**Background**

Electronics assemblers keep moisture-sensitive components beside their production lines between opening the dry packs and soldering. They need a nitrogen-purged dry storage cabinet on wheels, whose contents can be seen with it shut. Rooms are at about 25 °C and up to 60% RH.

**Goals**

- Hold 10% RH, and return to it within one hour of a routine opening (J-STD-033). Use gas only when it is needed.
- Store at least 1,000 L, on at least 2.5 m² of shelf. Each shelf carries 100 kg, evenly spread. Shelf heights adjust in steps of 100 mm or less.
- Reaching for one item exposes no more than a third of the front.
- Doors open at least 120 degrees and lock with a key. A locked door cannot be taken off by hand.
- Body and shelves drain static to earth through less than 1 GΩ (IEC 61340-5-1).

**Constraints**

- It rolls end-on through a doorway 800 mm wide and 2,000 mm high, and stands in a bay 1,400 mm long.
- Empty mass is at most 180 kg. Fully loaded, it must still roll over uneven floors.
- Stability follows IEC 61010-1: a 10 degree tilt and a 250 N push.
- The user supplies nitrogen regulated to 1 bar, up to 25 L/min, in a 10 mm hose. The line before the regulator is at 7 bar, and a failed regulator must not burst the cabinet.
- Power is 230 V through an IEC 60320 cord. The static earth lead has a 4 mm plug.
- Volume is 400 a year. Works cost is at most 1,600 euros, bought parts included.
- The maker is a metal equipment firm with machining, welding, sheet working, painting and electrical assembly. Its regular suppliers cover castings, extrusions, plating, plastics and rubber moulding, glass, circuit boards and catalogue components.

The designer's answer:

**What one hour of recovery asks**

The store measures 1,198 x 604 x 1,643 mm inside, about 1,190 L. At 25 L/min one change of gas takes 1,190 / 25 = 48 minutes, and dry nitrogen dilutes the moisture exponentially.

Two tall doors would be the cheapest front. If one of them exchanges half the gas with a 60% RH room, the store rises to 35%. The way back takes 48 x ln(35/10) = 60 minutes, the whole allowance, and half the front stands open. Four doors in two tiers expose a quarter each. The store then rises to 22.5% and recovers in 48 x ln(2.25) = 39 minutes. Four doors win.

The other load cases are:

- 500 kg of goods on an uneven floor, where not all four wheels bear;
- a 150 N push on the edge of a fully open door;
- 7 bar arriving at the inlet.

**A welded shell light enough to roll**

A bolted frame with panels would pack flat, but every panel joint would need its own seal. I weld folded S235 sheet instead and seal the lapped seams after coating.

The sheet is 1.2 mm. There is about 13 m² of it, 125 kg. At 1.5 mm it would weigh 31 kg more and take the estimated 162 kg to 193, over the limit.

Two 2 mm channels under the floor make box beams with it and carry the casters. Loaded, the cabinet weighs 662 kg. By the usual rule that three wheels share it, that is 221 kg each, so I buy 250 kg antistatic casters. But the weight is near the middle, so if an uneven floor lifts one wheel, two diagonal ones can carry up to 331 kg each.

**Full-width shelves behind removable posts**

The doors' locks need a post in the middle of each tier. A fixed post would force two columns of half shelves, with more uprights and 40 clips where 20 will do. I screw the posts to tabs on the rails, so that shelves 1,104 mm long over their feet pass between the jambs, which are 1,110 apart.

Each shelf's deck is 1,074 x 546. Four give 2.35 m², too little; five give 2.93. The middle one sits behind the middle rail, out of the windows' view.

A shelf is a pan 23 deep with a rib beneath. At 980 N the bending moment is 980 x 1,074 / 8 = 132 N·m. Over 21.8 mm of depth that pulls 6.0 kN through 139 mm² of lips and rib, or 43 MPa against a yield of 235.

Flat clips hook into slotted uprights at a pitch of 35 mm.

**Doors that seal without a heavy lever**

Sponge gaskets want a quarter or more of their height squeezed, and the lever has to supply that force. I choose a magnetic bellows loop, 10.5 high, in a gap of 9. It pulls 30 N/m over 2.6 m, 79 N in all, so about 40 N at the lock's edge. The cam has 15 degree ramps and laps the post by 13 mm.

The door is a folded pan, 596 x 774 x 23, with 4 mm toughened glass bonded inside. It is symmetrical top to bottom, so one part, turned over, serves both left and right.

Leaf hinges outside would expose their fixings. I use 8 mm pins through sleeves welded into the rails, with dry bushes in the doors. A set screw inside the cabinet locks the top pin. The middle pin serves two doors and lifts out only with a door open. The bottom pin stands on a screw plug.

The door swings 209 degrees, until its face meets the side's front corner about 20 mm from the pin's axis. There, 150 N at the edge becomes 150 x 585 / 20.2 = 4.3 kN at the corner and about 2.1 kN on each pin. With 1 mm of end play the lever to the middle of the bush is 5.75 mm, which bends the pin to about 240 MPa. The pins are ordered without a stated yield strength, so their steel must be specified before release. This also needs a test.

**Gas to every level, and a way out**

One inlet in a corner would leave the shelves to mix by chance. Two 680 mm tubes run down the back wall with 17 jets of 1 mm each. The 34 jets total 27 mm² against the tube's 50 mm² bore, so the bore does not starve the last ones. Each shelf has 28 slots.

A continuous bleed would need no electronics but would waste gas. A probe and a controller open a normally closed solenoid valve only above the set point. The rotameter, 0 to 25 L/min with a needle valve, is on the right wall, where the user can read and set it.

Two bleed valves with 15 mm bores open at 50 Pa. With 7 bar at the inlet and the needle wide open, I estimate 200 Pa in the store, about 80 N on a door.

**Static led to earth, mains shut in**

Dissipative powder, zinc-plated shelf clips and bonding leads to the doors lead charge to the body. A 4 mm socket low on the right wall, nutted to bare metal, takes the earth lead. The 230 V parts sit under an earthed steel cover, and only 12 V leaves it.

**Making 400 a year within the cost**

The cost limit rules out press dies: 1,600 doors and 2,000 shelves a year would have to pay for them. Shell, doors and shelves are laser cut and folded. The brims are not hemmed and hands pass their edges, so these are rounded to about 0.5 mm before coating. The uprights have 41 slots each, over 65,000 a year, so those are punched. Welded assemblies are coated afterwards, with threads, hinge bores and earth points masked. Clips, cams and lock brackets are tumbled and zinc plated.

Only the keypad needs a mould. The earth terminal is turned. Locks, casters, rotameter, valves, fittings, gaskets, glass, hinge pins, bushes, power supply and probe are catalogue parts or bought to size.

**Order of assembly**

1. Weld uprights to the sides, nuts to the channels, and sleeves and tabs to the rails.
2. Join floor, channels, sides, back, top and rails; check the diagonals; coat and seal.
3. Bolt on the casters and the earth terminal.
4. Fit rotameter, bleed valves, probe and power supply, then solenoid valve, distributor and inner tube, then mains inlet, cover and controller.
5. Hook in clips and shelves, then screw in the posts.
6. Hang the upper doors. Lift the middle pins, slide in the lower doors, and plug the bottom pins.

**Check against the brief**

- Recovery in one hour: 39 minutes by calculation; to be tested, as is holding 10% RH.
- Gas only when needed: provided for by the controlled valve, but to be tested; the controller's circuit and program are not designed here.
- Volume and shelf area: met, 1,190 L and 2.93 m².
- 100 kg a shelf: met by calculation, 43 MPa in the shelf and about 100 in a clip's neck.
- Shelf steps: met, 35 mm, and 70 where the gas tube blocks one height. The mains cover keeps shelves from going below the lowest place, and the solenoid valve blocks the topmost slots.
- Exposed front: met, a quarter.
- Contents seen with it shut: met, through a window of 356 x 600 mm in each of the four doors.
- Doors: met, 209 degrees, with a key lock. Security against removal by hand: met with all four locked, but missed with an upper door open, when the middle pin lifts out and frees the top of the locked door below. A hex key from beneath frees the bottom pin. The middle pin needs a lock too, fitted once the lower door hangs, as the pin is lifted to let that door in. Its form, and a place where a key reaches it past the hung doors, must be worked out.
- Static: to be tested.
- Doorway and bay: met as drawn, about 670 deep with a pedal turned outward, 1,793 high and 1,232 long. Outriggers of 130 bring the depth to 800, the doorway's full width, so passing it with the pedals turned lengthwise must be checked.
- Empty mass: met as drawn, estimated at 162 kg; the new undercarriage, the stays and the middle pins' locks may together add 18.
- Rolling loaded: missed on uneven floors, where two diagonal casters can carry 331 kg each against a rating of 250. Two are rated for 500 kg together, but rolled end-on their wheels trail 25 mm to one side, so one takes 505 / 960 of the load. The cabinet is therefore moved with at most 300 kg of goods, as (162 + 300) x 505 / 960 = 243. That is within 3% of the rating on an estimated mass, so the cabinet must be weighed first. It needs casters rated at 400 kg each, as (180 + 500) x 505 / 960 = 358 at the mass limit.
- Stability: missed. Empty and shut, it tips at an estimated 12.9 degrees or 182 N; with all doors open, at 9.8 degrees or 137 N. Making up 113 N at the top takes about 38 kg of ballast even at the back wall, and the mass limit leaves 18. Two studs on the back take a wall strap, which must be used, and the lower shelves are loaded first. The front casters must stand at least 113 x 1.79 / (162 x 9.81) = 0.13 m further forward, on outriggers, and more if stronger casters lift the cabinet; the rear ones' place, the mass and the doorway must be worked out.
- Regulator failure: estimated at 200 Pa; to be tested.
- Interfaces: met, with a push-in fitting for the 10 mm hose, an IEC 60320 C14 inlet for 230 V and a 4 mm earth socket.
- Cost: not costed; parts and labour must be priced against the 1,600 euros. The single door part, the folded sheet and the catalogue parts serve it.

Some other weak spots remain. The gasket is squeezed only 1.5 mm, so the frame must be flat. The doors have no stay or buffer and land on the side's corner. A hand could be crushed there, so each door needs a stay just past 120 degrees, sized for the 150 N push. Its anchors, inside the gasket, and its pull on them must be worked out. Several screws are driven from behind, so servicing the valve means pulling the cabinet from the wall. Taking an upper door off needs 80 mm above the roof. The bleed valves let nitrogen into the room, where it can displace oxygen, so the ventilation needed, also with a failed regulator, must be worked out and stated in the manual.

The model that follows has neither the new undercarriage, nor the stays, nor the middle pins' locks yet. Next:

1. Draw the new undercarriage and repeat the sums for tipping, mass and doorway.
2. Work out the stays and the middle pins' locks, and add them.
3. Release the cabinet only when all three are in, since each cures an injury or a missed target, and when the controller is designed, the pins' steel is specified, the ventilation is stated in the manual, the cost is shown to be within the limit and the tests are passed.

design.py (build123d, millimetres) builds the pieces and their assembly, and ends with product, the parts list, where each made piece names the folder of its shop programs. Its other words: bodies: what moves as one, the first standing still; joins: how the copies of a body hold; joints: a tree, each at 0 in the pose drawn; stops: copies that meet at the end of a range; cables: drawn only; order: each copy with the way it comes from, and how far; show: about six seconds of the product at work; carries: the load of its use; yearly: how many are made in a year; spec: the ratings, loads, sizes and flows of such a product. Part 1 of 2:

FILE: design.py
"""Four-door nitrogen dry storage cabinet."""
from math import acos, atan2, cos, degrees, hypot, radians, sin

from build123d import *

# Sheet, bent at an inside radius of one thickness
T, MEDIUM, HEAVY, PLATE = 1.2, 1.5, 2, 3  # thicknesses
RELIEF, SEAM, HAT_BRIM = 3, 0.2, 12
CLEAR = {3: 3.4, 4: 4.5, 8: 9, 12: 13, 20: 21}
STUD_HOLE, STUD_FLANGE = 7.2, 0.8
NUT_PILOT = {6: 8, 8: 10.5}  # holes for weld nuts, DIN 929

# Shell
WIDTH, DEPTH, BASE, TOP = 1200, 640, 100, 1790
FACE = 32  # the frame's face, behind the doors
JAMB, BRIM, REAR_FLANGE, TOP_FLANGE, FLOOR_FLANGE, TOP_LAP = 45, 32, 20, 14, 45, 16  # flanges
BOTTOM_RAIL, MIDDLE_RAIL, OPENING = 42, 36, 781
HALF, HEIGHT = WIDTH / 2, TOP - BASE
WALL, REAR, FLOOR = HALF - T, DEPTH - 2 * T, BASE + FLOOR_FLANGE
SILLS = [BASE + BOTTOM_RAIL, BASE + BOTTOM_RAIL + OPENING + MIDDLE_RAIL]
HEADS = [z + OPENING for z in SILLS]
RAILS, TOP_RAIL = list(zip([BASE] + HEADS, SILLS + [TOP])), TOP - HEADS[1]
DECK_Y = (FACE + T + REAR) / 2
STIFFENER_X, STIFFENER = 280, (60, 26, 1580)  # on the back; they keep the shelves off the pipes
POST_W, POST_D, POST_GAP, POST_SEAL = 70, 20, 3, (4, 1.5)  # a sponge strip fills the gap at each end of a post
POST_L = OPENING - 2 * (BRIM + POST_GAP)
TAB_W, TAB_L, POST_SCREW, POST_HOLE = 44, 50, 13, 7
ANCHOR_X, ANCHOR_Z = STIFFENER_X + (STIFFENER[0] + HAT_BRIM) / 2, 1700  # studs behind the stiffeners' brims, for a wall strap

# Shelves
UPRIGHT_Y, UPRIGHT_W, UPRIGHT_D, UPRIGHT_L = (85, 565), 50, 43, 1520
SLOT_W, SLOT_L, SLOT_PITCH, SLOTS = 2.5, 16, 35, 41
SHELF_L, SHELF_W, SHELF_H, SHELF_LIP, SHELF_FOOT = 1074, 546, 23, 28, 15  # it passes between the jambs
SHELF_Y = 335  # behind the locks' cams; uprights, post and stiffeners box it in on its clips
SHELF_Z = [416 + 8 * SLOT_PITCH * i for i in range(5)]  # the middle one lies behind the rail
VENT, VENT_PITCH, VENTS = (40, 8), (150, 120), (7, 4)
RIB_W, RIB_L = 60, SHELF_L - 5
CLIP_NECK, CLIP_HOOK, CLIP_REACH, CLIP_HEEL = 8, 6, 28, 45
HOOK_DROP = SHELF_H + CLIP_NECK  # from a shelf's top to the foot of its slot
UPRIGHT_Z = SHELF_Z[2] - HOOK_DROP + SLOT_L / 2

# Doors
DOOR_W, DOOR_H, DOOR_D, DOOR_X = 596, 774, 23, 300
DOOR_LIP, HINGE_LIP = 28, 40  # the gasket's seats
WINDOW_W, WINDOW_H, WINDOW_R, WINDOW_X = 356, 600, 50, 338
PANE_T, PANE_LAP, TAPE_T, TAPE_W = 4, 15, 2, 12
CUSHION_T, CUSHION_GAP = 4.5, 3  # foam between pane and retainer, free and squeezed
RETAINER_L, STUD_PITCH, STUD_Y = 340, 250, WINDOW_H / 2 + 34
GASKET_W, GASKET_T = 15, 10.5  # free height, which the shut door squeezes by 14%
GASKET_INSET, HINGE_INSET = 10, 24  # it keeps well inboard of the hinge, so that it lands square on the jamb
HINGE_X, HINGE_Y, PIN_D, PIN_L, PIN_HEAD = 587, 12, 8, 70, (14, 3)  # the top and middle pins, ISO 2341
DOWEL_L, PLUG_D, PLUG_L, PLUG_TAP, PLUG_DRILL = 50, 10, 10, 12, (8.5, 17)  # the bottom pin stands on a screw plug
SET_D, SET_L, SET_AIM = 4, 5, 45  # a set screw locks the top pin from inside
SLEEVE_D, SLEEVE_BORE, SLEEVE_PROUD = 14, 8.1, 2  # welded through the rails
BLOCK_L, BLOCK_W, BLOCK_H, BLOCK_R, BLOCK_NOSE = 36, 20, 12, 1.5, 8  # welded into the doors' corners
BUSH_BORE, BUSH_D, BUSH_L, BUSH_RIM, BUSH_FLANGE, BUSH_HOLE = 8.05, 10, 9.5, 15, 1, 10.5  # ISO 3547, for a seat of 10 H7
LOCK_X, LOCK_W, LOCK_H, LOCK_D, SPINDLE_Z, LOCK_SCREWS = 67, 26, 104, 16, 41, (-35, 15)  # body and screws
LOCK_FLANGE, LOCK_FACE, SQUARE = (34, 116, 4), 5, 8  # 8 square: the standard spindle of quarter-turn locks
PAD_T, PAD_GAP = 3, 2  # foam under the lock's flange, free and squeezed
CAM_Y, CAM_REACH, CAM_HEEL, CAM_FLAT, CAM_WING, CAM_RAMP = FACE + POST_D, 45, 12, 22, 15, 15
DOOR_Z = [z + SLEEVE_PROUD + BUSH_FLANGE + DOOR_H / 2 for z in SILLS]
DOORS = [(side, z) for z in DOOR_Z for side in (-1, 1)]
PIN_Z = [DOOR_Z[1] - DOOR_H / 2 + T + BLOCK_H, TOP]  # the heads lie on the upper door's lower block, and on the roof
# A door swings until its face, where its blocks back it, meets the front corner of the side
CORNER = (HALF - 2 * T - HINGE_X, FACE + 2 * T - HINGE_Y)
SWING = round(90 + degrees(atan2(CORNER[1], CORNER[0]) + acos((HINGE_Y + 2 * T) / hypot(*CORNER))), 1)
BOND_X, DOOR_BOND_X = 500, 535  # studs for the doors' bonding leads, on rail and door

# Casters
CHANNEL_W = 74  # it makes a box beam with the floor; the front one is stitched to the floor's flange from below
CASTER_X, CASTER_Y, WHEEL_D, WHEEL_W, TRAIL = 480, (FACE + 3 * T + CHANNEL_W / 2, 550), 75, 35, 25
CASTER_PLATE, CASTER_HOLES = (94, 64, 4), (74, 45)
FORK_T, AXLE_D, PEDAL_PIVOT = 4, 10, (TRAIL + 25, 0, 73)
CASTERS = [(-CASTER_X, CASTER_Y[0], -62), (CASTER_X, CASTER_Y[0], 50), (-CASTER_X, CASTER_Y[1], 100), (CASTER_X, CASTER_Y[1], -58)]

# Gas circuit: G1/4 ports (ISO 228) and 10 mm push-in tube
G14, G14_PITCH, G14_L, TUBE_D, TUBE_BORE, TUBE_R, PUSH_IN = 13.16, 1.337, 8, 10, 6.5, 30, 14
METER_W, METER_D, METER_Y, METER_Z, METER_PORTS, METER_END, METER_STUB = 32, 40, 222, 1360, 122, 22, 22
METER_BORE_Y, METER_SCREWS, FLOAT_Z, FLOAT_RISE = 13, [(30, 25), (30, 97)], 14, 88
METER_X, FEED_Z, PORT_Y = HALF + METER_W / 2, METER_Z + METER_PORTS, METER_Y + METER_D + METER_STUB
FITTING_L, ELBOW_Y, ELBOW_L, BULKHEAD_D, BULKHEAD_L, BULKHEAD_AF = 20, 452, 36, 20, 14, 24  # M20x1, as bulkheads for this tube have
WALL_SEAL_T, WALL_SEAL_GAP = 1.5, 1.2  # rubber washers at the bulkheads, free and squeezed
ELBOW_X = HALF + WALL_SEAL_GAP
VALVE_X, VALVE_Z, VALVE_L, VALVE_AXIS, VALVE_SCREWS = 440, 1680, 44, 14, [(-6, -8), (6, 8)]
BEND_OUT, BEND_DOWN = 20, 30  # the elbow after the valve
PIPE_X, PIPE_Y, PIPE_TOP = VALVE_X - VALVE_L / 2 - BEND_OUT, REAR - VALVE_AXIS, VALVE_Z - BEND_DOWN + PUSH_IN
PIPE_L, PIPE_WALL, JET_D, JET_PITCH, JETS, UNION_GAP = 680, 1, 1, 38, 17, 8  # one length for each tier
PIPE_Z = [PIPE_TOP, PIPE_TOP - PIPE_L - UNION_GAP]
PIPE_CLIPS = [z - PIPE_L / 2 + way * 5.5 * JET_PITCH for z in PIPE_Z for way in (1, -1)]
JET_AIM = 45  # from the back wall toward the shelves
BLEEDS, BLEED_BORE = [(-450, 1700), (-450, 800)], 15

# Controller, measured from the middle of the display
PANEL_X, PANEL_Z, DISPLAY_W, DISPLAY_H, DISPLAY_D, LENS_T = 364, 1765, 90, 28, 8, 1.5
DISPLAY_PITCH, DISPLAY_ROWS, DISPLAY_PIN, DISPLAY_HOLE = 2.54, 22.86, 0.5, 0.9
DISPLAY_PINS = [(way * DISPLAY_PITCH * (i - 2.5), -way * DISPLAY_ROWS / 2) for way in (1, -1) for i in range(6)]
KEY_D, KEY_X, KEY_PITCH, KEY_PAIR, KEY_PROUD = 9, 107, 22, 6, 1.6
MAT_T, MAT_RIM, KEY_PLAY, SWITCH_H = 1, 2, 0.5, 5
KEYS = [(KEY_X + i * KEY_PITCH, 0) for i in (-2, -1, 1, 2)] + [(KEY_X, y) for y in (KEY_PAIR, -KEY_PAIR)]
BOARD_X, BOARD_H, BOARD_T, BOARD_HOLE, STANDOFF_D, STANDOFF_L = (-150, 164), 32, 1.6, 3.7, 6, 10
STANDOFFS = [(-144, 0), (-62, -10)] + [(KEY_X + i * KEY_PITCH, 0) for i in (-1.5, 0.5, 1.5)]
PLUGS = {"supply": (-132, 10), "button": (-132, -10), "valve": (-114, -10), "probe": (-66, 10.5)}
BUTTON, BUTTON_D = (548, 1769), 19

# Mains compartment and earth
COVER_X, COVER_Z, COVER_W, COVER_H, COVER_D, COVER_LIP = -84, 270, 236, 180, 60, 20  # deep enough for push-on terminals on the inlet
COVER_STUDS = [(x * (COVER_W + COVER_LIP) / 2, z * COVER_H / 4) for x in (-1, 1) for z in (-1, 1)]
INLET, INLET_CUT, SUPPLY = (-170, 250), (28, 48), (-50, 270)
PE_STUDS, COVER_PE = [(-140, 210), (-105, 210)], (-130, 325)  # the inlet's earth has the first stud to itself
PROBE, SCREW_PAIR = (-450, 1130), 40
EARTH_Y, EARTH_Z, EARTH_D, EARTH_RIM, EARTH_BOSS, EARTH_FLATS, EARTH_H = 342, 128, 26, 2.5, 14, 12, 5
EARTH_THREAD, EARTH_PITCH, EARTH_L, EARTH_NECK, SOCKET = 12, 1.5, 20, (9.8, 2), (4, 20)  # takes a 4 mm banana plug

# Harness: ties up the back wall and under the top's rib
TIE_H, WALL_TIES = 5, {"supply": (220, (450, 850, 1250, 1650)), "probe": (-390, (1300, 1650))}
RIB_TIES, RIB_Z = {"supply": 220, "valve": 340, "probe": -50}, TOP - T - SHELF_H

UP = (Align.CENTER, Align.CENTER, Align.MIN)
DOWN = (Align.CENTER, Align.CENTER, Align.MAX)
CUT = Mode.SUBTRACT


def on(point, z_dir, x_dir=None):
    """A place whose z axis points along z_dir."""
    return Location(Plane(point, x_dir or ((0, 1, 0) if z_dir[0] else (1, 0, 0)), z_dir))


def grid(dx, dy):
    return [(x * dx / 2, y * dy / 2) for x in (-1, 1) for y in (-1, 1)]


def folded(corners, t=T):
    """The section of a sheet whose middle line is bent at these corners."""
    with BuildSketch() as section:
        with BuildLine():
            FilletPolyline(*corners, radius=1.5 * t)
        trace(line_width=t)
    return section.sketch


def channel(width, depth, length, lip=0, t=T):
    """A channel along x, web on z = 0; a positive lip turns in, a negative one out."""
    leg = (width - t) / 2
    half = [(leg, t / 2), (leg, depth - t / 2), (width / 2 - lip, depth - t / 2)] if lip else [(leg, t / 2), (leg, depth)]
    with BuildPart() as part:
        with BuildSketch(Plane.YZ):
            add(folded([(-y, z) for y, z in reversed(half)] + half, t))
        extrude(amount=length / 2, both=True)
    return part.part


def pan_wall(length, depth, lip):
    """One wall of a pan, along y, its outside on x = 0."""
    top = [(-T / 2, depth - T / 2), (-lip, depth - T / 2)] if lip else [(-T / 2, depth)]
    end = length / 2
    with BuildPart() as part:
        with BuildSketch(Plane.XZ):
            add(folded([(-RELIEF, T / 2), (-T / 2, T / 2)] + top))
        extrude(amount=end - T - SEAM, both=True)
        with Locations((0, end), (0, -end)):
            Box(2 * RELIEF, 2 * RELIEF, 2 * RELIEF, mode=CUT)
    return part.part


def pan(length, width, depth, lips=(0, 0, 0, 0)):
    """A pan with its web on z = 0, and relieved corners; lips: those of its walls at +x, +y, -x and -y."""
    with BuildPart() as part:
        Box(length - 2 * RELIEF, width - 2 * RELIEF, T, align=UP)
        for i, lip in enumerate(lips):
            span, run = (width, length) if i % 2 else (length, width)
            add(Rot(0, 0, 90 * i) * Pos(span / 2, 0) * pan_wall(run, depth, lip))
    return part.part


# ---------------------------------------------------------------- shell

def make_right_side(holes=True):
    with BuildPart() as part:
        with BuildSketch():
            add(folded([(-JAMB, FACE + T / 2), (-T / 2, FACE + T / 2), (-T / 2, DEPTH - T / 2), (-REAR_FLANGE, DEPTH - T / 2)]))
        extrude(amount=HEIGHT)
        for low, high in RAILS:  # three ears close the ends of the rails, whose flanges fill the slits beside them
            with Locations((0, 0, (low + high) / 2 - BASE)):
                Box(JAMB, FACE + RELIEF, high - low + 2 * SEAM, align=(Align.MAX, Align.MIN, Align.CENTER), mode=CUT)
                Box(T, FACE + RELIEF, high - low - 2 * T, align=(Align.MAX, Align.MIN, Align.CENTER))
        if holes:
            bores = [(METER_Y + y, METER_Z + z, CLEAR[4]) for y, z in METER_SCREWS]
            with BuildSketch(Plane.YZ):
                for y, z, d in bores + [(ELBOW_Y, FEED_Z, CLEAR[BULKHEAD_D]), (EARTH_Y, EARTH_Z, CLEAR[EARTH_THREAD])]:
                    with Locations((y, z - BASE)):
                        Circle(d / 2)
            extrude(amount=-T, mode=CUT)
    return part.part


def make_left_side():
    return mirror(make_right_side(holes=False), Plane.YZ)


BACK_M4 = [(VALVE_X + x, VALVE_Z + z) for x, z in VALVE_SCREWS] + [(PIPE_X, z) for z in PIPE_CLIPS]
SUPPLY_M3, PROBE_M3 = ([(x + side * SCREW_PAIR / 2, z) for side in (-1, 1)] for x, z in (SUPPLY, PROBE))
BACK_STUDS = [(COVER_X + x, COVER_Z + z) for x, z in COVER_STUDS]


def make_back():
    with BuildPart() as part:
        with BuildSketch():
            with Locations((0, BASE + HEIGHT / 2)):
                Rectangle(WIDTH - 2 * RELIEF, HEIGHT)
            for places, d in ((BACK_M4, CLEAR[4]), (SUPPLY_M3 + PROBE_M3, CLEAR[3]), (BACK_STUDS, 5), (BLEEDS, CLEAR[BULKHEAD_D])):
                with Locations(places):
                    Circle(d / 2, mode=CUT)
            with Locations(INLET):
                Rectangle(*INLET_CUT, mode=CUT)
        extrude(amount=T)
    return part.part


def make_top():
    """Upside down, from its front edge. It has no flange there, which leaves the top rail open for the controller."""
    with BuildPart() as part:
        add(pan(2 * WALL, 2 * (REAR - FACE - T), TOP_FLANGE))
        split(bisect_by=Plane.XZ)
    return part.part


def make_floor():
    """Upside down. The earth terminal passes through its flange, below the sealed store."""
    with BuildPart() as part:
        add(pan(2 * WALL, REAR - FACE - T, FLOOR_FLANGE))
        with Locations(on((WALL, DECK_Y - EARTH_Y, FLOOR - EARTH_Z), (1, 0, 0))):
            Hole((CLEAR[EARTH_THREAD] + 1) / 2, T)
    return part.part


def rail(height, brim_below, brim_above):
    """A front rail, open to the cabinet; its brims are the gaskets' seats."""
    low, high, seat = T / 2, height - T / 2, FACE + T / 2
    below = [(seat, -BRIM), (seat, low)] if brim_below else [(FACE + T, low)]
    above = [(seat, high), (seat, height + BRIM)] if brim_above else [(FACE + TOP_LAP, high)]
    with BuildPart() as part:
        with BuildSketch(Plane.YZ):
            add(folded(below + [(T / 2, low), (T / 2, high)] + above))
        extrude(amount=WALL, both=True)
        for z, flange in [(-BRIM / 2, low)] * brim_below + [(height + BRIM / 2, high)] * brim_above:
            with Locations([(side * HALF, FACE, z) for side in (-1, 1)]):
                Box(2 * (JAMB + SEAM), 3 * T, BRIM + 4 * T, mode=CUT)
            with Locations([(side * (HALF - JAMB / 2), FACE - T, flange) for side in (-1, 1)]):
                Box(JAMB - 2 * T, 4 * T, T)  # this tongue runs on under the jamb's end, and shuts the corner
        with Locations([(side * HINGE_X, HINGE_Y) for side in (-1, 1)]):
            Cylinder((SLEEVE_D + SEAM) / 2, height, align=UP, mode=CUT)
    return part.part


def make_bottom_rail():
    return rail(BOTTOM_RAIL, False, True)


def make_middle_rail():
    return rail(MIDDLE_RAIL, True, True)


def make_top_rail():
    with BuildPart() as part:
        add(rail(TOP_RAIL, True, False))
        with BuildSketch(Plane.XZ):
            with Locations((PANEL_X, PANEL_Z - HEADS[1])):
                RectangleRounded(DISPLAY_W, DISPLAY_H, 1.5)
                with Locations(KEYS):
                    Circle(KEY_D / 2 + 0.3)
            with Locations((BUTTON[0], BUTTON[1] - HEADS[1])):
                Circle(BUTTON_D / 2 + 0.2)
        extrude(amount=-T, mode=CUT)
    return part.part


def make_post():
    """It unscrews, to let the shelves in."""
    with BuildPart() as part:
        add(channel(POST_W, POST_D, POST_L, HAT_BRIM))
        with GridLocations(OPENING - 2 * (BRIM + POST_SCREW), 0, 2, 1):
            Hole(POST_HOLE / 2)
    return part.part


def make_post_tab():
    with BuildPart() as part:
        with BuildSketch():
            RectangleRounded(TAB_L, TAB_W, 3)
            with Locations((POST_SCREW, 0)):
                Circle(NUT_PILOT[6] / 2, mode=CUT)
        extrude(amount=PLATE)
    return part.part


def make_post_seal():
    with BuildPart() as part:
        Box(POST_SEAL[0], TAB_W, POST_SEAL[1], align=DOWN)
    return part.part


def make_caster_channel():
    with BuildPart() as part:
        add(channel(CHANNEL_W, FLOOR_FLANGE - T, WIDTH - 2 * RELIEF, t=HEAVY))
        with GridLocations(2 * CASTER_X, 0, 2, 1), Locations(grid(*CASTER_HOLES)):
            Hole(NUT_PILOT[8] / 2)
    return part.part


def make_stiffener():
    return channel(*STIFFENER, -HAT_BRIM)


# ---------------------------------------------------------------- shelves

def make_upright():
    with BuildPart() as part:
        add(channel(UPRIGHT_W, UPRIGHT_D, UPRIGHT_L, -HAT_BRIM, MEDIUM))
        with BuildSketch(), GridLocations(SLOT_PITCH, 0, SLOTS, 1):
            Rectangle(SLOT_L, SLOT_W)
        extrude(amount=MEDIUM, mode=CUT)
    return part.part


def make_shelf():
    with BuildPart() as part:
        add(pan(SHELF_L, SHELF_W, SHELF_H, (-SHELF_FOOT, SHELF_LIP) * 2))
        with BuildSketch(), GridLocations(*VENT_PITCH, *VENTS):
            SlotOverall(*VENT)
        extrude(amount=T, mode=CUT)
    return part.part


def make_rib():
    return channel(RIB_W, SHELF_H - T, RIB_L, -HAT_BRIM)


def make_shelf_clip():
    """The upright's sheet lies in its hook, from x = 0; the shelf lies on its top edge; its heel bears below the next slot."""
    front, behind = (MEDIUM - HEAVY) / 2, (MEDIUM + HEAVY) / 2
    with BuildPart() as part:
        with BuildSketch() as outline:
            Polygon((behind, 0), (behind, -CLIP_HOOK), (7, -CLIP_HOOK), (7, CLIP_NECK), (-CLIP_REACH, CLIP_NECK), (-CLIP_REACH, 2),
                    (-7.5, -CLIP_HEEL), (front, -CLIP_HEEL), (front, 0), align=None)
            fillet(outline.vertices().filter_by(lambda v: v.Y != 0), HEAVY / 2)
        extrude(amount=HEAVY, dir=(0, 0, 1))
    return part.part


# ---------------------------------------------------------------- doors: x toward the hinge, z into the cabinet

PANE_X, GASKET_X = WINDOW_X - DOOR_X, (GASKET_INSET - HINGE_INSET) / 2


def make_door():
    with BuildPart() as part:
        add(pan(DOOR_W, DOOR_H, DOOR_D, (0, 0, DOOR_LIP, 0)))
        with BuildSketch():
            with Locations((PANE_X, 0)):
                RectangleRounded(WINDOW_W, WINDOW_H, WINDOW_R)
            with Locations((LOCK_X - DOOR_X, 0)):
                Rectangle(LOCK_W + 0.6, LOCK_H + 0.6)
        extrude(amount=T, mode=CUT)
        with Locations((HINGE_X - DOOR_X, 0, HINGE_Y)):
            Cylinder(BUSH_HOLE / 2, DOOR_H, rotation=(90, 0, 0), mode=CUT)
    return part.part


def seat_angle(width, length):
    """It carries the gasket's seat along an edge of the door, whose inside is y = 0."""
    with BuildPart() as part:
        with BuildSketch(Plane.YZ):
            add(folded([(-T / 2, 6), (-T / 2, DOOR_D - T / 2), (T - width, DOOR_D - T / 2)]))
        extrude(amount=length / 2 - SEAM, both=True)
    return part.part


def make_door_angle():
    return seat_angle(DOOR_LIP, DOOR_W - DOOR_LIP - HINGE_LIP)


def make_hinge_angle():
    return seat_angle(HINGE_LIP, DOOR_H - 2 * T)

def make_pane():
    with BuildPart() as part:
        with BuildSketch():
            RectangleRounded(WINDOW_W + 2 * PANE_LAP, WINDOW_H + 2 * PANE_LAP, 5)
        extrude(amount=PANE_T)
    return part.part


def loop(width, height, band, thickness):
    with BuildPart() as part:
        with BuildSketch():
            Rectangle(width, height)
            Rectangle(width - 2 * band, height - 2 * band, mode=CUT)
        extrude(amount=thickness)
    return part.part


def make_glazing_tape():
    return loop(WINDOW_W + 2 * (TAPE_W + 1), WINDOW_H + 2 * (TAPE_W + 1), TAPE_W, TAPE_T)


def make_cushion():
    with BuildPart() as part:
        Box(RETAINER_L, TAPE_W, CUSHION_T, align=UP)
    return part.part


def make_gasket():
    return loop(DOOR_W - GASKET_INSET - HINGE_INSET, DOOR_H - 2 * GASKET_INSET, GASKET_W, GASKET_T)

def make_retainer():
    """A strip joggled at 45 degrees, with its studs on y = 0."""
    edge, rise = WINDOW_H / 2 + PANE_LAP + 1 - STUD_Y, TAPE_T + PANE_T + CUSHION_GAP
    with BuildPart() as part:
        with BuildSketch(Plane.YZ):
            add(folded([(10, T / 2), (edge + rise, T / 2), (edge, rise + T / 2), (edge - PANE_LAP, rise + T / 2)]))
        extrude(amount=RETAINER_L / 2, both=True)
        with GridLocations(STUD_PITCH, 0, 2, 1):
            Hole(STUD_HOLE / 2)
    return part.part


def make_hinge_block():
    """It lies on the door's skin, z = 0, with the bush's seat on x = 0."""
    with BuildPart() as part:
        with BuildSketch(Plane.YZ.offset(BLOCK_NOSE)):
            RectangleRounded(BLOCK_H, BLOCK_W, BLOCK_R, align=(Align.CENTER, Align.MIN))
        extrude(amount=-BLOCK_L)
        with Locations(on((0, 0, HINGE_Y - T), (0, 1, 0))):
            Hole(BUSH_D / 2)
    return part.part


def sleeve(height, below, above):
    """It passes through a rail of this height, from z = 0, and stands proud toward the doors."""
    with BuildPart() as part:
        with Locations((0, 0, -below)):
            Cylinder(SLEEVE_D / 2, below + height + above, align=UP)
        Hole(SLEEVE_BORE / 2)
    return part.part


def make_top_sleeve():
    with BuildPart() as part:
        add(sleeve(TOP_RAIL, SLEEVE_PROUD, 0))
        with Locations(on((0, 0, TOP_RAIL / 2), (1, 0, 0))):
            Cylinder(SET_D / 2, SLEEVE_D, align=UP, mode=CUT)
    return part.part


def make_middle_sleeve():
    return sleeve(MIDDLE_RAIL, SLEEVE_PROUD, SLEEVE_PROUD)


def make_bottom_sleeve():
    with BuildPart() as part:
        add(sleeve(BOTTOM_RAIL, 0, SLEEVE_PROUD))
        with Locations(on((0, 0, 0), (0, 0, -1))):
            CounterBoreHole(PLUG_DRILL[0] / 2, PLUG_D / 2, PLUG_TAP, PLUG_DRILL[1])
    return part.part


def make_hinge_pin():
    with BuildPart() as part:
        Cylinder(PIN_HEAD[0] / 2, PIN_HEAD[1], align=UP)
        Cylinder(PIN_D / 2, PIN_L, align=DOWN)
        chamfer([part.edges().sort_by(Axis.Z)[end] for end in (0, -1)], 1)
    return part.part


def make_bush():
    """Its flange lies on the sheet, at z = 0."""
    with BuildPart() as part:
        Cylinder(BUSH_RIM / 2, BUSH_FLANGE, align=UP)
        Cylinder(BUSH_D / 2, BUSH_L - BUSH_FLANGE, align=DOWN)
        Hole(BUSH_BORE / 2)
    return part.part


# The lock stands in the product's axes, with the door's face on y = 0.
def make_lock_housing():
    with BuildPart() as part:
        with BuildSketch(Plane.XZ.offset(PAD_GAP)):
            RectangleRounded(*LOCK_FLANGE)
        extrude(amount=LOCK_FACE - PAD_GAP)
        fillet(part.faces().sort_by(Axis.Y)[0].edges(), 1.5)
        with Locations((0, -PAD_GAP)):
            Box(LOCK_W, LOCK_D + PAD_GAP, LOCK_H, align=(Align.CENTER, Align.MIN, Align.CENTER))
        with BuildSketch(Plane.XZ.offset(LOCK_FACE)):  # the lever's bed, the seam of the push button and its grip
            with Locations((0, 5)):
                Rectangle(20, 72)
            with Locations((0, -42)):
                RectangleRounded(21, 19, 1.5)
                RectangleRounded(19.6, 17.6, 1, mode=CUT)
            with Locations((0, -46)):
                Rectangle(16, 3.5)
        extrude(amount=-3, mode=CUT)
        with Locations(on((0, 0, SPINDLE_Z), (0, 1, 0))):
            Cylinder(9, CAM_Y - 4, align=UP)
            Cylinder(10, 2 * LOCK_FACE, mode=CUT)
            Hole(SQUARE / 2 + 0.1)
        with Locations([on((0, LOCK_D, z), (0, 1, 0)) for z in LOCK_SCREWS]):
            Cylinder(4 / 2, 9, align=DOWN, mode=CUT)
    return part.part


def make_lock_pad():
    with BuildPart() as part:
        with BuildSketch(Plane.XZ):
            RectangleRounded(*LOCK_FLANGE)
            Rectangle(LOCK_W, LOCK_H, mode=CUT)
        extrude(amount=PAD_T)
    return part.part


def make_lock_spindle():
    """Along z, from the door's face."""
    with BuildPart() as part:
        with Locations((0, 0, -LOCK_FACE)):
            Sphere(6)
            Cylinder(1.5, 17, rotation=(0, 90, 0))
            Cylinder(SQUARE / 2, CAM_Y + LOCK_FACE, align=UP)
        with Locations((0, 0, LOCK_FACE)):
            Cylinder(5.5, 1, align=DOWN)
        with Locations((0, 0, CAM_Y)):
            Cylinder(7, 3.9, align=DOWN)
            Box(SQUARE, SQUARE, HEAVY - 0.2, align=UP)
        with Locations((0, 0, CAM_Y + HEAVY)):
            Cylinder(6 / 2, 10, align=DOWN, mode=CUT)
    return part.part


def make_lock_lever():
    """It hangs from its pivot at the origin."""
    with BuildPart() as part:
        with BuildSketch(Plane.XZ):
            Circle(9)
            Rectangle(18, 71, align=(Align.CENTER, Align.MAX))
            Circle(6.5, mode=CUT)
        extrude(amount=2.5, both=True)
        Cylinder(1.6, 18, rotation=(0, 90, 0), mode=CUT)
        with BuildSketch(Plane.XZ.offset(2.5)), Locations((0, -57)):  # key cylinder
            Circle(6.5)
            Circle(5, mode=CUT)
            Rectangle(1.5, 7)
        extrude(amount=-1.5, mode=CUT)
    return part.part


def make_lock_bracket():
    with BuildPart() as part:
        add(channel(LOCK_W + 6, LOCK_D, LOCK_SCREWS[1] - LOCK_SCREWS[0] + 20))
        with GridLocations(LOCK_SCREWS[1] - LOCK_SCREWS[0], 0, 2, 1):
            Hole(CLEAR[4] / 2)
    return part.part


def make_cam():
    """Its wings are the ramps that draw the door in."""
    tip = (CAM_FLAT / 2 + CAM_WING * cos(radians(CAM_RAMP)), HEAVY / 2 + CAM_WING * sin(radians(CAM_RAMP)))
    with BuildPart() as part:
        with BuildSketch(Plane.YZ.offset(-CAM_REACH)):
            add(folded([(-tip[0], tip[1]), (-CAM_FLAT / 2, HEAVY / 2), (CAM_FLAT / 2, HEAVY / 2), tip], HEAVY))
        extrude(amount=CAM_REACH + CAM_HEEL)
        Box(SQUARE + 0.2, SQUARE + 0.2, HEAVY, align=UP, mode=CUT)
    return part.part


# ---------------------------------------------------------------- casters: on the floor, trailing toward +x

AXLE = (TRAIL, 0, WHEEL_D / 2)


def make_caster_plate():
    with BuildPart() as part:
        with BuildSketch(Plane.XY.offset(BASE)):
            RectangleRounded(*CASTER_PLATE[:2], 6)
            with Locations(grid(*CASTER_HOLES)):
                Circle(CLEAR[8] / 2, mode=CUT)
        extrude(amount=-CASTER_PLATE[2])
        for radius, top, height in ((26, BASE, 9), (6, BASE, 18), (9, 83.9, 2)):  # ball race, kingpin and its head
            with Locations((0, 0, top)):
                Cylinder(radius, height, align=DOWN)
    return part.part


def make_caster_fork():
    inside = WHEEL_W / 2 + 3
    with BuildPart() as part:
        with BuildSketch(Plane.XZ.offset(inside)):
            Polygon((-22, 85), (-22, 77), (1, 58), (14, 31), (37, 33), (45, 60), (55, 69), (55, 78), (26, 78), (22, 85), align=None)
            with Locations((TRAIL, WHEEL_D / 2)):
                Circle(13)
        extrude(amount=FORK_T, dir=(0, -1, 0))
        with Locations(on(AXLE, (0, 1, 0))):
            with Locations((0, 0, inside)):
                Cylinder(24, 5.5, align=DOWN)  # thread guard
            Cylinder(AXLE_D / 2, 2 * (inside + FORK_T + 7))
        with BuildSketch(Plane.XZ.offset(inside + FORK_T)), Locations((TRAIL, WHEEL_D / 2)):
            RegularPolygon(8, 6, major_radius=False)
        extrude(amount=5)
        mirror(about=Plane.XZ)
        with Locations((0, 0, 84)):
            Cylinder(30, 7, align=UP)
            Hole(6.1, 8)
        with Locations((33, 0, 78)):
            Box(24, 2 * inside, 2.5, align=DOWN)
        with Locations(on(PEDAL_PIVOT, (0, 1, 0))):
            Cylinder(2, 2 * inside)
    return part.part


def make_caster_wheel():
    with BuildPart() as part:
        Cylinder(WHEEL_D / 2, WHEEL_W)
        fillet(part.edges().filter_by(GeomType.CIRCLE), 6)
        with Locations((0, 0, WHEEL_W / 2), (0, 0, -WHEEL_W / 2)):
            Cylinder(25, 5.4, mode=CUT)
        Hole(AXLE_D / 2 + 0.1)
    return part.part


def make_caster_pedal():
    """About its pivot; the shoe below it meets the tread."""
    with BuildPart() as part:
        with BuildSketch(Plane.XZ):
            Circle(4)
            Polygon((0, 4), (0, -3), (7, -11), (10, -9), (9, 1), (29, 1), (37, -4), (39, -1), (30, 4), align=None)
            Circle(2.1, mode=CUT)
        extrude(amount=WHEEL_W / 2 + 2.7, both=True)
    return part.part


# ---------------------------------------------------------------- gas circuit

def make_meter_block():
    """The origin is on the front face, in line with the lower port."""
    with BuildPart() as part:
        with Locations((0, METER_D / 2, METER_PORTS / 2)):
            Box(METER_W, METER_D, METER_PORTS + 2 * METER_END)
        chamfer(part.edges().filter_by(Axis.Z), 1)
        for z, start, d in ((0, 18, 3), (METER_PORTS, METER_BORE_Y - 2, 4)):
            with Locations(on((0, METER_D + METER_STUB, z), (0, 1, 0))):
                Cylinder(9, METER_STUB, align=DOWN)
                Cylinder(G14 / 2, G14_L + 2, align=DOWN, mode=CUT)
                Cylinder(d / 2, METER_D + METER_STUB - start, align=DOWN, mode=CUT)
        with Locations(on((0, -10, 0), (0, 1, 0))):  # gland and chamber of the needle
            Cylinder(8, 10, align=UP)
            Cylinder(8 / 2, 28, align=UP, mode=CUT)
        with Locations((0, METER_BORE_Y, 0)):
            Cylinder(2, METER_PORTS, align=UP, mode=CUT)
        with Locations((0, METER_BORE_Y, FLOAT_Z)):
            Cone(3.5, 6, FLOAT_RISE + 8, align=UP, mode=CUT)
        with Locations([on((-METER_W / 2, y, z), (1, 0, 0)) for y, z in METER_SCREWS]):
            Cylinder(4 / 2, 11, align=UP, mode=CUT)
        with BuildSketch(Plane.XZ), Locations((9, FLOAT_Z + 8 + FLOAT_RISE / 2)), GridLocations(0, 8, 1, 11):
            Rectangle(7, 0.8)  # ticks, 2.5 L/min apart
        extrude(amount=-0.4, mode=CUT)
    return part.part


def make_meter_knob():
    """Knob and needle along z, shut; z = 0 is the block's face."""
    with BuildPart() as part:
        with BuildSketch(Plane.XZ):
            Polygon((0, -38), (10, -38), (10, -40), (13.5, -40), (15, -38), (15, -12), (4, -12), (4, 8), (2, 8), (2, 16), (0.75, 21), (0, 21), align=None)
        revolve()
        with Locations((0, 0, -26)), PolarLocations(15.3, 20):
            Cylinder(1.2, 28, mode=CUT)
    return part.part


def make_meter_float():
    with BuildPart() as part:
        Cylinder(3, 8, align=UP)
    return part.part


def hexagon(across_flats, height):
    with BuildPart() as part:
        with BuildSketch():
            RegularPolygon(across_flats / 2, 6, major_radius=False)
        extrude(amount=height)
    return part.part


def make_fitting():
    with BuildPart() as part:
        add(hexagon(17, 8))
        Cylinder(G14 / 2, G14_L, align=DOWN)
        Cylinder(8.4, FITTING_L, align=UP)
        with Locations((0, 0, FITTING_L)):
            CounterBoreHole(TUBE_BORE / 2, TUBE_D / 2, PUSH_IN)
    return part.part


def make_collar():
    """The release ring of a push-in fitting."""
    with BuildPart() as part:
        Cylinder(10, 4, align=UP)
        fillet(part.edges().sort_by(Axis.Z)[-1], 1.5)
        Hole(TUBE_D / 2 + 0.1)
    return part.part


def elbow(thread_d, thread_l, out, leg, hex_af):
    """A push-in elbow: thread toward -z, mouth toward -x."""
    with BuildPart() as part:
        add(hexagon(hex_af, 5))
        Cylinder(thread_d / 2, thread_l, align=DOWN)
        Cylinder(8, out, align=UP)
        with Locations((0, 0, out)):
            Sphere(9)
        with Locations(on((-leg, 0, out), (-1, 0, 0))):
            Cylinder(8.4, leg, align=DOWN)
            CounterBoreHole(TUBE_BORE / 2, TUBE_D / 2, PUSH_IN, leg + 2)
        with Locations((0, 0, out + 2)):
            Cylinder(TUBE_BORE / 2 - 0.25, out + 2 + thread_l, align=DOWN, mode=CUT)
    return part.part


def make_wall_elbow():
    with BuildPart() as part:
        add(elbow(BULKHEAD_D, BULKHEAD_L, METER_X - ELBOW_X, ELBOW_L, BULKHEAD_AF))
        Cylinder(8.4, BULKHEAD_L + 3, align=DOWN)  # the inner release ring, which passes the nut
        Cylinder(TUBE_D / 2, BULKHEAD_L + 3, align=DOWN, mode=CUT)
    return part.part


def make_wall_seal():
    with BuildPart() as part:
        Cylinder(BULKHEAD_D / 2 + 3, WALL_SEAL_T, align=UP)
        Hole(BULKHEAD_D / 2)
    return part.part


def make_pipe_elbow():
    return elbow(G14, G14_L, BEND_OUT, BEND_DOWN, 17)


def tube(*corners):
    with BuildPart() as part:
        with BuildLine() as path:
            FilletPolyline(*corners, radius=TUBE_R) if len(corners) > 2 else Line(*corners)
        with BuildSketch(Plane(corners[0], z_dir=Vector(corners[1]) - Vector(corners[0]))):
            Circle(TUBE_D / 2)
            Circle(TUBE_BORE / 2, mode=CUT)
        sweep(path=path.line)
    return part.part


def make_outer_tube():
    return tube((0, 0, 0), (0, ELBOW_Y - ELBOW_L - PORT_Y - FITTING_L + 2 * PUSH_IN, 0))


def make_inner_tube():
    """From the wall elbow to the valve."""
    inward, back, rise = -85, PIPE_Y - ELBOW_Y, VALVE_Z - FEED_Z
    end = VALVE_X + VALVE_L / 2 + FITTING_L - PUSH_IN - ELBOW_X
    return tube((0, 0, 0), (inward, 0, 0), (inward, back, 0), (inward, back, rise), (end, back, rise))


def make_valve_body():
    """Base on z = 0, inlet toward +x, coil on top."""
    with BuildPart() as part:
        Box(VALVE_L, 26, 28, align=UP)
        Box(28, 22, 58, align=UP)
        for side, reach in ((1, 17), (-1, VALVE_L / 2)):
            with Locations(on((side * VALVE_L / 2, 0, VALVE_AXIS), (side, 0, 0))):
                CounterBoreHole(2, G14 / 2, G14_L + 2, reach)
        for x, z, d, height in ((5, 12, 3.6, 9), (0, 12, 3, 9), (0, 20, 14, 4), (0, 20, 8.2, 22)):  # feed, orifice, chamber, guide
            with Locations((x, 0, z)):
                Cylinder(d / 2, height, align=UP, mode=CUT)
        with Locations(VALVE_SCREWS):
            Cylinder(4 / 2, 9, align=UP, mode=CUT)
    return part.part


def make_valve_plunger():
    with BuildPart() as part, Locations((0, 0, 20)):
        Cylinder(4, 20, align=UP)
    return part.part


JET_Z = [JET_PITCH * (i - (JETS - 1) / 2) - PIPE_L / 2 for i in range(JETS)]


def make_distributor():
    """It hangs from z = 0, and blows toward -x."""
    with BuildPart() as part:
        Cylinder(TUBE_D / 2, PIPE_L, align=DOWN)
        Hole(TUBE_D / 2 - PIPE_WALL)
        with Locations([on((0, 0, z), (-1, 0, 0)) for z in JET_Z]):
            Cylinder(JET_D / 2, TUBE_D, align=UP, mode=CUT)
    return part.part


def make_union():
    with BuildPart() as part:
        Cylinder(8.4, 2 * PUSH_IN + UNION_GAP)
        with Locations([on((0, 0, way * (PUSH_IN + UNION_GAP / 2)), (0, 0, way)) for way in (-1, 1)]):
            CounterBoreHole(TUBE_BORE / 2, TUBE_D / 2, PUSH_IN, PUSH_IN + UNION_GAP / 2)
    return part.part


def make_end_cap():
    with BuildPart() as part:
        with Locations((0, 0, -4)):
            Cylinder(8.4, PUSH_IN + 4, align=UP)
        Cylinder(TUBE_D / 2, PUSH_IN, align=UP, mode=CUT)
    return part.part


def make_pipe_clip():
    with BuildPart() as part:
        with BuildSketch(Plane.XZ):
            Rectangle(12, VALVE_AXIS - 4, align=(Align.CENTER, Align.MIN))
            with Locations((0, VALVE_AXIS)):
                Circle(TUBE_D / 2 + 1.5)
                Circle(TUBE_D / 2, mode=CUT)
                Rectangle(TUBE_D - 1, TUBE_D, align=(Align.CENTER, Align.MIN), mode=CUT)
        extrude(amount=6, both=True)
        Cylinder(4 / 2, 8, align=UP, mode=CUT)
    return part.part


def make_bleed_valve():
    with BuildPart() as part:
        add(hexagon(BULKHEAD_AF, 5))
        Cylinder(11, 12, align=UP)
        Cylinder(BULKHEAD_D / 2, BULKHEAD_L, align=DOWN)
        Hole(BLEED_BORE / 2)
    return part.part


# ---------------------------------------------------------------- controller: z toward the user

def make_lens():
    with BuildPart() as part:
        with BuildSketch():
            RectangleRounded(DISPLAY_W + 8, DISPLAY_H + 5, 2)
        extrude(amount=LENS_T)
    return part.part


def make_keypad():
    """Its mat seals the keys' holes: the border is bonded to the rail and backed by the board, and its own holes are stretched over the standoffs."""
    length, height = 4 * KEY_PITCH + 20, BOARD_H - 2
    with BuildPart() as part:
        with BuildSketch(), Locations((KEY_X, 0)):
            RectangleRounded(length, height, 3)
        extrude(amount=-STANDOFF_L - 0.3)
        with BuildSketch(Plane.XY.offset(-MAT_T)), Locations((KEY_X, 0)):
            RectangleRounded(length - 2 * MAT_RIM, height - 2 * MAT_RIM, 1)
        extrude(amount=-STANDOFF_L, mode=CUT)
        with Locations(KEYS):
            Cylinder(KEY_D / 2, T + KEY_PROUD, align=UP)
            Cylinder(2, STANDOFF_L - SWITCH_H - KEY_PLAY, align=DOWN)
        fillet(part.edges().group_by(Axis.Z)[-1], 0.6)
        with Locations(STANDOFFS[2:]):
            Hole(STANDOFF_D / 2 - 0.4)
    return part.part


def make_board():
    with BuildPart() as part:
        with BuildSketch():
            with Locations((sum(BOARD_X) / 2, 0)):
                Rectangle(BOARD_X[1] - BOARD_X[0], BOARD_H)
            with Locations(STANDOFFS):
                Circle(BOARD_HOLE / 2, mode=CUT)
            with Locations(DISPLAY_PINS):
                Circle(DISPLAY_HOLE / 2, mode=CUT)
        extrude(amount=BOARD_T)
    return part.part


def make_display():
    with BuildPart() as part:
        Box(DISPLAY_W, DISPLAY_H, DISPLAY_D, align=UP)
        with Locations(DISPLAY_PINS):
            Cylinder(DISPLAY_PIN / 2, BOARD_T + 1.5, align=DOWN)
        with BuildSketch(Plane.XY.offset(DISPLAY_D)):  # the light wells of two pairs of digits, each with its unit's sign
            with Locations((-3, 0)), GridLocations(41, 0, 2, 1):
                with GridLocations(15, 0, 2, 1):
                    with GridLocations(0, 10, 1, 3):
                        Rectangle(6.6, 2)
                    with GridLocations(9.4, 10, 2, 2):
                        Rectangle(2, 8.6)
                with Locations((20, -7.5)):
                    Rectangle(6, 7)
        extrude(amount=-1, mode=CUT)
    return part.part


def make_power_button():
    with BuildPart() as part:
        Cylinder(11, 2.5, align=UP)
        chamfer(part.edges().sort_by(Axis.Z)[-1], 1.5)
        with Locations((0, 0, 2.5)):
            Cylinder(6, 1.2, align=DOWN, mode=CUT)
        Cylinder(BUTTON_D / 2, 20, align=DOWN)
        with GridLocations(8, 0, 2, 1):
            Box(0.8, 2.8, 26, align=DOWN)
    return part.part


def make_probe():
    with BuildPart() as part:
        Box(60, 30, 20, align=UP)
        with Locations((0, 0, 20)), GridLocations(6, 0, 7, 1):
            Box(2.5, 22, 8, align=DOWN, mode=CUT)
        with GridLocations(SCREW_PAIR, 0, 2, 1):
            Cylinder(3 / 2, 9, align=UP, mode=CUT)
    return part.part


def make_cable_tie():
    """On its adhesive mount; the cable runs along x."""
    with BuildPart() as part:
        Box(19, 19, 2, align=UP)
        with Locations(on((0, 0, TIE_H), (1, 0, 0))):
            Cylinder(3.75, 3.5)
            Cylinder(2.55, 3.5, mode=CUT)
    return part.part


# ---------------------------------------------------------------- mains compartment and earth

def make_cover():
    """It shuts the mains parts off from the store; the bead of sealant round its lips is not drawn"""
    with BuildPart() as part:
        add(pan(COVER_W, COVER_H, COVER_D, (-COVER_LIP,) * 4))
        with Locations(COVER_STUDS):
            Hole(STUD_HOLE / 2)
        with Locations(on((COVER_W / 2, 0, COVER_D / 2), (1, 0, 0))):
            Hole(12.4 / 2, T)
    return part.part


def make_supply():
    with BuildPart() as part:
        Box(62, 51, 28, align=UP)
        with Locations((-35, 0, 0)):
            Box(12, 40, 14, align=UP)  # terminal strip
        with GridLocations(SCREW_PAIR, 0, 2, 1):
            Cylinder(3 / 2, 9, align=UP, mode=CUT)
    return part.part

def make_inlet():
    """IEC 60320 C14; the outside of the back is z = 0."""
    width, height = INLET_CUT[0] - 0.4, INLET_CUT[1] - 0.4
    with BuildPart() as part:
        Box(width + 4, height + 4, 2.5, align=UP)
        Box(width, height, 22, align=DOWN)
        with BuildSketch(Plane.XZ):  # spring barbs
            Polygon((0, -T - 0.2), (0, -8), (width / 2, -8), (width / 2 + 0.7, -T - 0.2), align=None)
            mirror(about=Plane.YZ)
        extrude(amount=8, both=True)
        with GridLocations(7, 0, 3, 1):
            Box(0.8, 4.8, 30, align=DOWN)
        with Locations((0, 12, 2.5)):
            Box(24, 16.5, 17, align=DOWN, mode=CUT)
        with Locations((0, -14, 2.5)):
            Box(19, 12, 3, align=UP)  # rocker
    return part.part

def make_earth_terminal():
    with BuildPart() as part:
        with BuildSketch(Plane.XZ):
            rim, boss, shank, neck = EARTH_D / 2, EARTH_BOSS / 2, EARTH_THREAD / 2, EARTH_NECK[0] / 2
            Polygon((0, -EARTH_L), (shank - 1, -EARTH_L), (shank, 1 - EARTH_L), (shank, -EARTH_NECK[1]), (neck, -EARTH_NECK[1]), (neck, 0),
                    (rim, 0), (rim, EARTH_RIM - 1), (rim - 1, EARTH_RIM), (boss, EARTH_RIM), (boss, EARTH_H - 1), (boss - 1, EARTH_H), (0, EARTH_H), align=None)
        revolve()
        with Locations((0, 0, EARTH_H)):
            Hole(SOCKET[0] / 2, SOCKET[1])
        with Locations((0, 0, EARTH_RIM)), GridLocations(0, EARTH_FLATS + 4, 1, 2):
            Box(EARTH_BOSS, 4, EARTH_H, align=UP, mode=CUT)  # spanner flats
    return part.part


def make_gland():
    with BuildPart() as part:
        add(hexagon(15, 3.5))
        Cylinder(6, 8, align=DOWN)
        Cylinder(6, 22, align=UP)
        with Locations((0, 0, 5.5)):
            Cylinder(8.35, 12, align=UP)
        Hole(2.6)
    return part.part


# ---------------------------------------------------------------- fasteners

def make_screw(d, length, head_d, head_h):
    with BuildPart() as part:
        Cylinder(head_d / 2, head_h, align=UP)
        fillet(part.edges().sort_by(Axis.Z)[-1], 0.75 * head_h)
        Cylinder(d / 2, length, align=DOWN)
        with BuildSketch(Plane.XY.offset(head_h)):
            RegularPolygon(d / 3, 6, major_radius=False)
        extrude(amount=-head_h / 2, mode=CUT)
    return part.part


def make_set_screw(d, length):
    with BuildPart() as part:
        Cylinder(d / 2, length, align=DOWN)
        with Locations((0, 0, -length / 2)):
            add(hexagon(d / 2, length), mode=CUT)
    return part.part


def make_dowel():
    with BuildPart() as part:
        Cylinder(PIN_D / 2, DOWEL_L, align=UP)
        chamfer(part.edges().filter_by(GeomType.CIRCLE), 0.5)
    return part.part


def make_bolt():
    with BuildPart() as part:
        add(hexagon(13, 5.3))
        Cylinder(8 / 2, 12, align=DOWN)
    return part.part


def make_nut(d, across_flats, height):
    with BuildPart() as part:
        add(hexagon(across_flats, height))
        Hole(d / 2)
    return part.part


def make_stud():
    with BuildPart() as part:
        Cylinder(5 / 2, 10, align=UP)
        Cylinder(6.5 / 2, STUD_FLANGE, align=UP)
    return part.part


def make_clinch_stud():
    with BuildPart() as part:
        Cylinder(5 / 2, 10, align=UP)
    return part.part


def make_flange_nut(d, across_flats, flange):
    with BuildPart() as part:
        add(hexagon(across_flats, d))
        Cylinder(flange / 2, 1, align=UP)
        Hole(d / 2)
    return part.part


def make_cam_screw():
    with BuildPart() as part:
        add(hexagon(10, 6.6))
        Cylinder(14.2 / 2, 1.1, align=UP)
        Cylinder(6 / 2, 8, align=DOWN)
    return part.part


def make_standoff():
    with BuildPart() as part:
        Cylinder(STANDOFF_D / 2, STANDOFF_L, align=UP)
        with Locations((0, 0, STANDOFF_L)):
            Hole(3 / 2, 7)
    return part.part


# ---------------------------------------------------------------- places

X, Y, Z = (1, 0, 0), (0, 1, 0), (0, 0, 1)
LEFT, FRONT, BELOW = (-1, 0, 0), (0, -1, 0), (0, 0, -1)
FLIP = Rot(180, 0, 0)
DOOR_AT = [on((side * DOOR_X, 0, z), Y, (side, 0, 0)) for side, z in DOORS]
LOCK_AT = [Pos(side * LOCK_X, 0, z) for side, z in DOORS]
SPINDLE_AT = [on((side * LOCK_X, 0, z + SPINDLE_Z), Y, (side, 0, 0)) for side, z in DOORS]
HINGE_AT = [Pos(side * HINGE_X, HINGE_Y) * Rot(0, 0, 90 + side * SET_AIM) for side in (-1, 1)]  # x points into the cabinet
CASTER_AT = [Pos(x, y) * Rot(0, 0, heading) for x, y, heading in CASTERS]
BOLTS = [(x + dx, y + dy) for x, y, _ in CASTERS for dx, dy in grid(*CASTER_HOLES)]
TABS = [(z, way) for low, high in zip(SILLS, HEADS) for z, way in ((low + BRIM, 1), (high - BRIM, -1))]
BONDS = [(side * BOND_X, FACE + T, z - BRIM / 2) for z in HEADS for side in (-1, 1)]
DOOR_BONDS = [at * Pos(DOOR_BOND_X - DOOR_X, side * -STUD_Y, T) for at, (side, _) in zip(DOOR_AT, DOORS)]
METER = Pos(METER_X, METER_Y, METER_Z)
VALVE = on((VALVE_X, REAR, VALVE_Z), FRONT)
PORTS = [on((METER_X, PORT_Y, z), Y) for z in (METER_Z, FEED_Z)] + [on((VALVE_X + VALVE_L / 2, PIPE_Y, VALVE_Z), X)]
PANEL = on((PANEL_X, T, PANEL_Z), FRONT)
COVER = on((COVER_X, REAR - COVER_D, COVER_Z), Y)
GLAND = (COVER_X + COVER_W / 2, REAR - COVER_D / 2, COVER_Z)


def on_back(x, z, out=0):
    return on((x, REAR - out, z), FRONT)


def behind_back(x, z):
    return on((x, REAR + T, z), Y)


if __name__ == "__main__":
    rib, upright, stiffener, shelf, clip = make_rib(), make_upright(), make_stiffener(), make_shelf(), make_shelf_clip()
    caster_channel, post, tab, post_seal = make_caster_channel(), make_post(), make_post_tab(), make_post_seal()
    bottom_sleeve, middle_sleeve, top_sleeve, block, bush = make_bottom_sleeve(), make_middle_sleeve(), make_top_sleeve(), make_hinge_block(), make_bush()
    hinge_angle, pin, dowel = make_hinge_angle(), make_hinge_pin(), make_dowel()
    set_screw, screw_plug = make_set_screw(SET_D, SET_L), make_set_screw(PLUG_D, PLUG_L)
    door, angle, pane, tape, gasket, retainer = make_door(), make_door_angle(), make_pane(), make_glazing_tape(), make_gasket(), make_retainer()
    housing, spindle, lever, bracket, cam = make_lock_housing(), make_lock_spindle(), make_lock_lever(), make_lock_bracket(), make_cam()
    plate, fork, wheel, pedal, bolt = make_caster_plate(), make_caster_fork(), make_caster_wheel(), make_caster_pedal(), make_bolt()
    fitting, collar, distributor, pipe_clip = make_fitting(), make_collar(), make_distributor(), make_pipe_clip()
    stud, clinch_stud, standoff = make_stud(), make_clinch_stud(), make_standoff()
    cushion, pad, tie, bleed_valve, wall_seal = make_cushion(), make_lock_pad(), make_cable_tie(), make_bleed_valve(), make_wall_seal()
    m3, m4, m6, cam_screw = make_screw(3, 6, 5.7, 1.65), make_screw(4, 8, 7.6, 2.2), make_screw(6, 10, 10.5, 3.3), make_cam_screw()
    long_m3, long_m4 = make_screw(3, 8, 5.7, 1.65), make_screw(4, 10, 7.6, 2.2)
    nut, weld_nut, tab_nut, wall_nut = make_flange_nut(5, 8, 11.8), make_nut(8, 14, 6.5), make_nut(6, 11, 5), make_nut(BULKHEAD_D, BULKHEAD_AF, 5)
    door_studs = [at * Pos(PANE_X + x, y, T) for at in DOOR_AT for x, y in grid(STUD_PITCH, 2 * STUD_Y)]
    bonds = [on(point, Y) for point in BONDS] + DOOR_BONDS
    anchors = [behind_back(side * ANCHOR_X, ANCHOR_Z) for side in (-1, 1)]
    earths = [on_back(x, z) for x, z in PE_STUDS] + [on((COVER_PE[0], REAR - COVER_D + T, COVER_PE[1]), Y)]

    assembly = Compound(children=[
        Pos(-HALF, 0, BASE) * make_left_side(),  # Left side-1
        Pos(HALF, 0, BASE) * make_right_side(),  # Right side-1
        on((0, REAR + T, 0), FRONT) * make_back(),  # Back-1
        on((0, DECK_Y, FLOOR), BELOW) * make_floor(),  # Floor-1
        on((0, FACE + T, TOP - T), BELOW) * make_top(),  # Top-1
        *[at * stud for at in anchors],  # Anchor stud
        *[at * Pos(0, 0, STUD_FLANGE) * nut for at in anchors],  # Anchor nut
        Pos(0, 0, BASE) * make_bottom_rail(),  # Bottom rail-1
        Pos(0, 0, HEADS[0]) * make_middle_rail(),  # Middle rail-1
        Pos(0, 0, HEADS[1]) * make_top_rail(),  # Top rail-1
        *[on((0, FACE + T, z), Y, (0, 0, way)) * tab for z, way in TABS],  # Post tab
        *[on((0, FACE + T + PLATE, z + way * POST_SCREW), Y) * tab_nut for z, way in TABS],  # Tab nut
        *[on((0, FACE + T, z + way * POST_GAP / 2), Y, Z) * post_seal for z, way in TABS],  # Post seal
        *[on((0, FACE, z + OPENING / 2), Y, Z) * post for z in SILLS],  # Post
        *[on((0, FACE, z + way * POST_SCREW), FRONT) * m6 for z, way in TABS],  # Post screw
        *[on((side * STIFFENER_X, REAR - STIFFENER[1], BASE + HEIGHT / 2), Y, Z) * stiffener for side in (-1, 1)],  # Stiffener
        *[Pos(0, y, BASE) * caster_channel for y in CASTER_Y],  # Caster channel
        *[Pos(x, y, BASE + HEAVY) * weld_nut for x, y in BOLTS],  # Weld nut
        *[Pos(x, y) * plate for x, y, _ in CASTERS],  # Caster plate
        *[at * fork for at in CASTER_AT],  # Caster fork
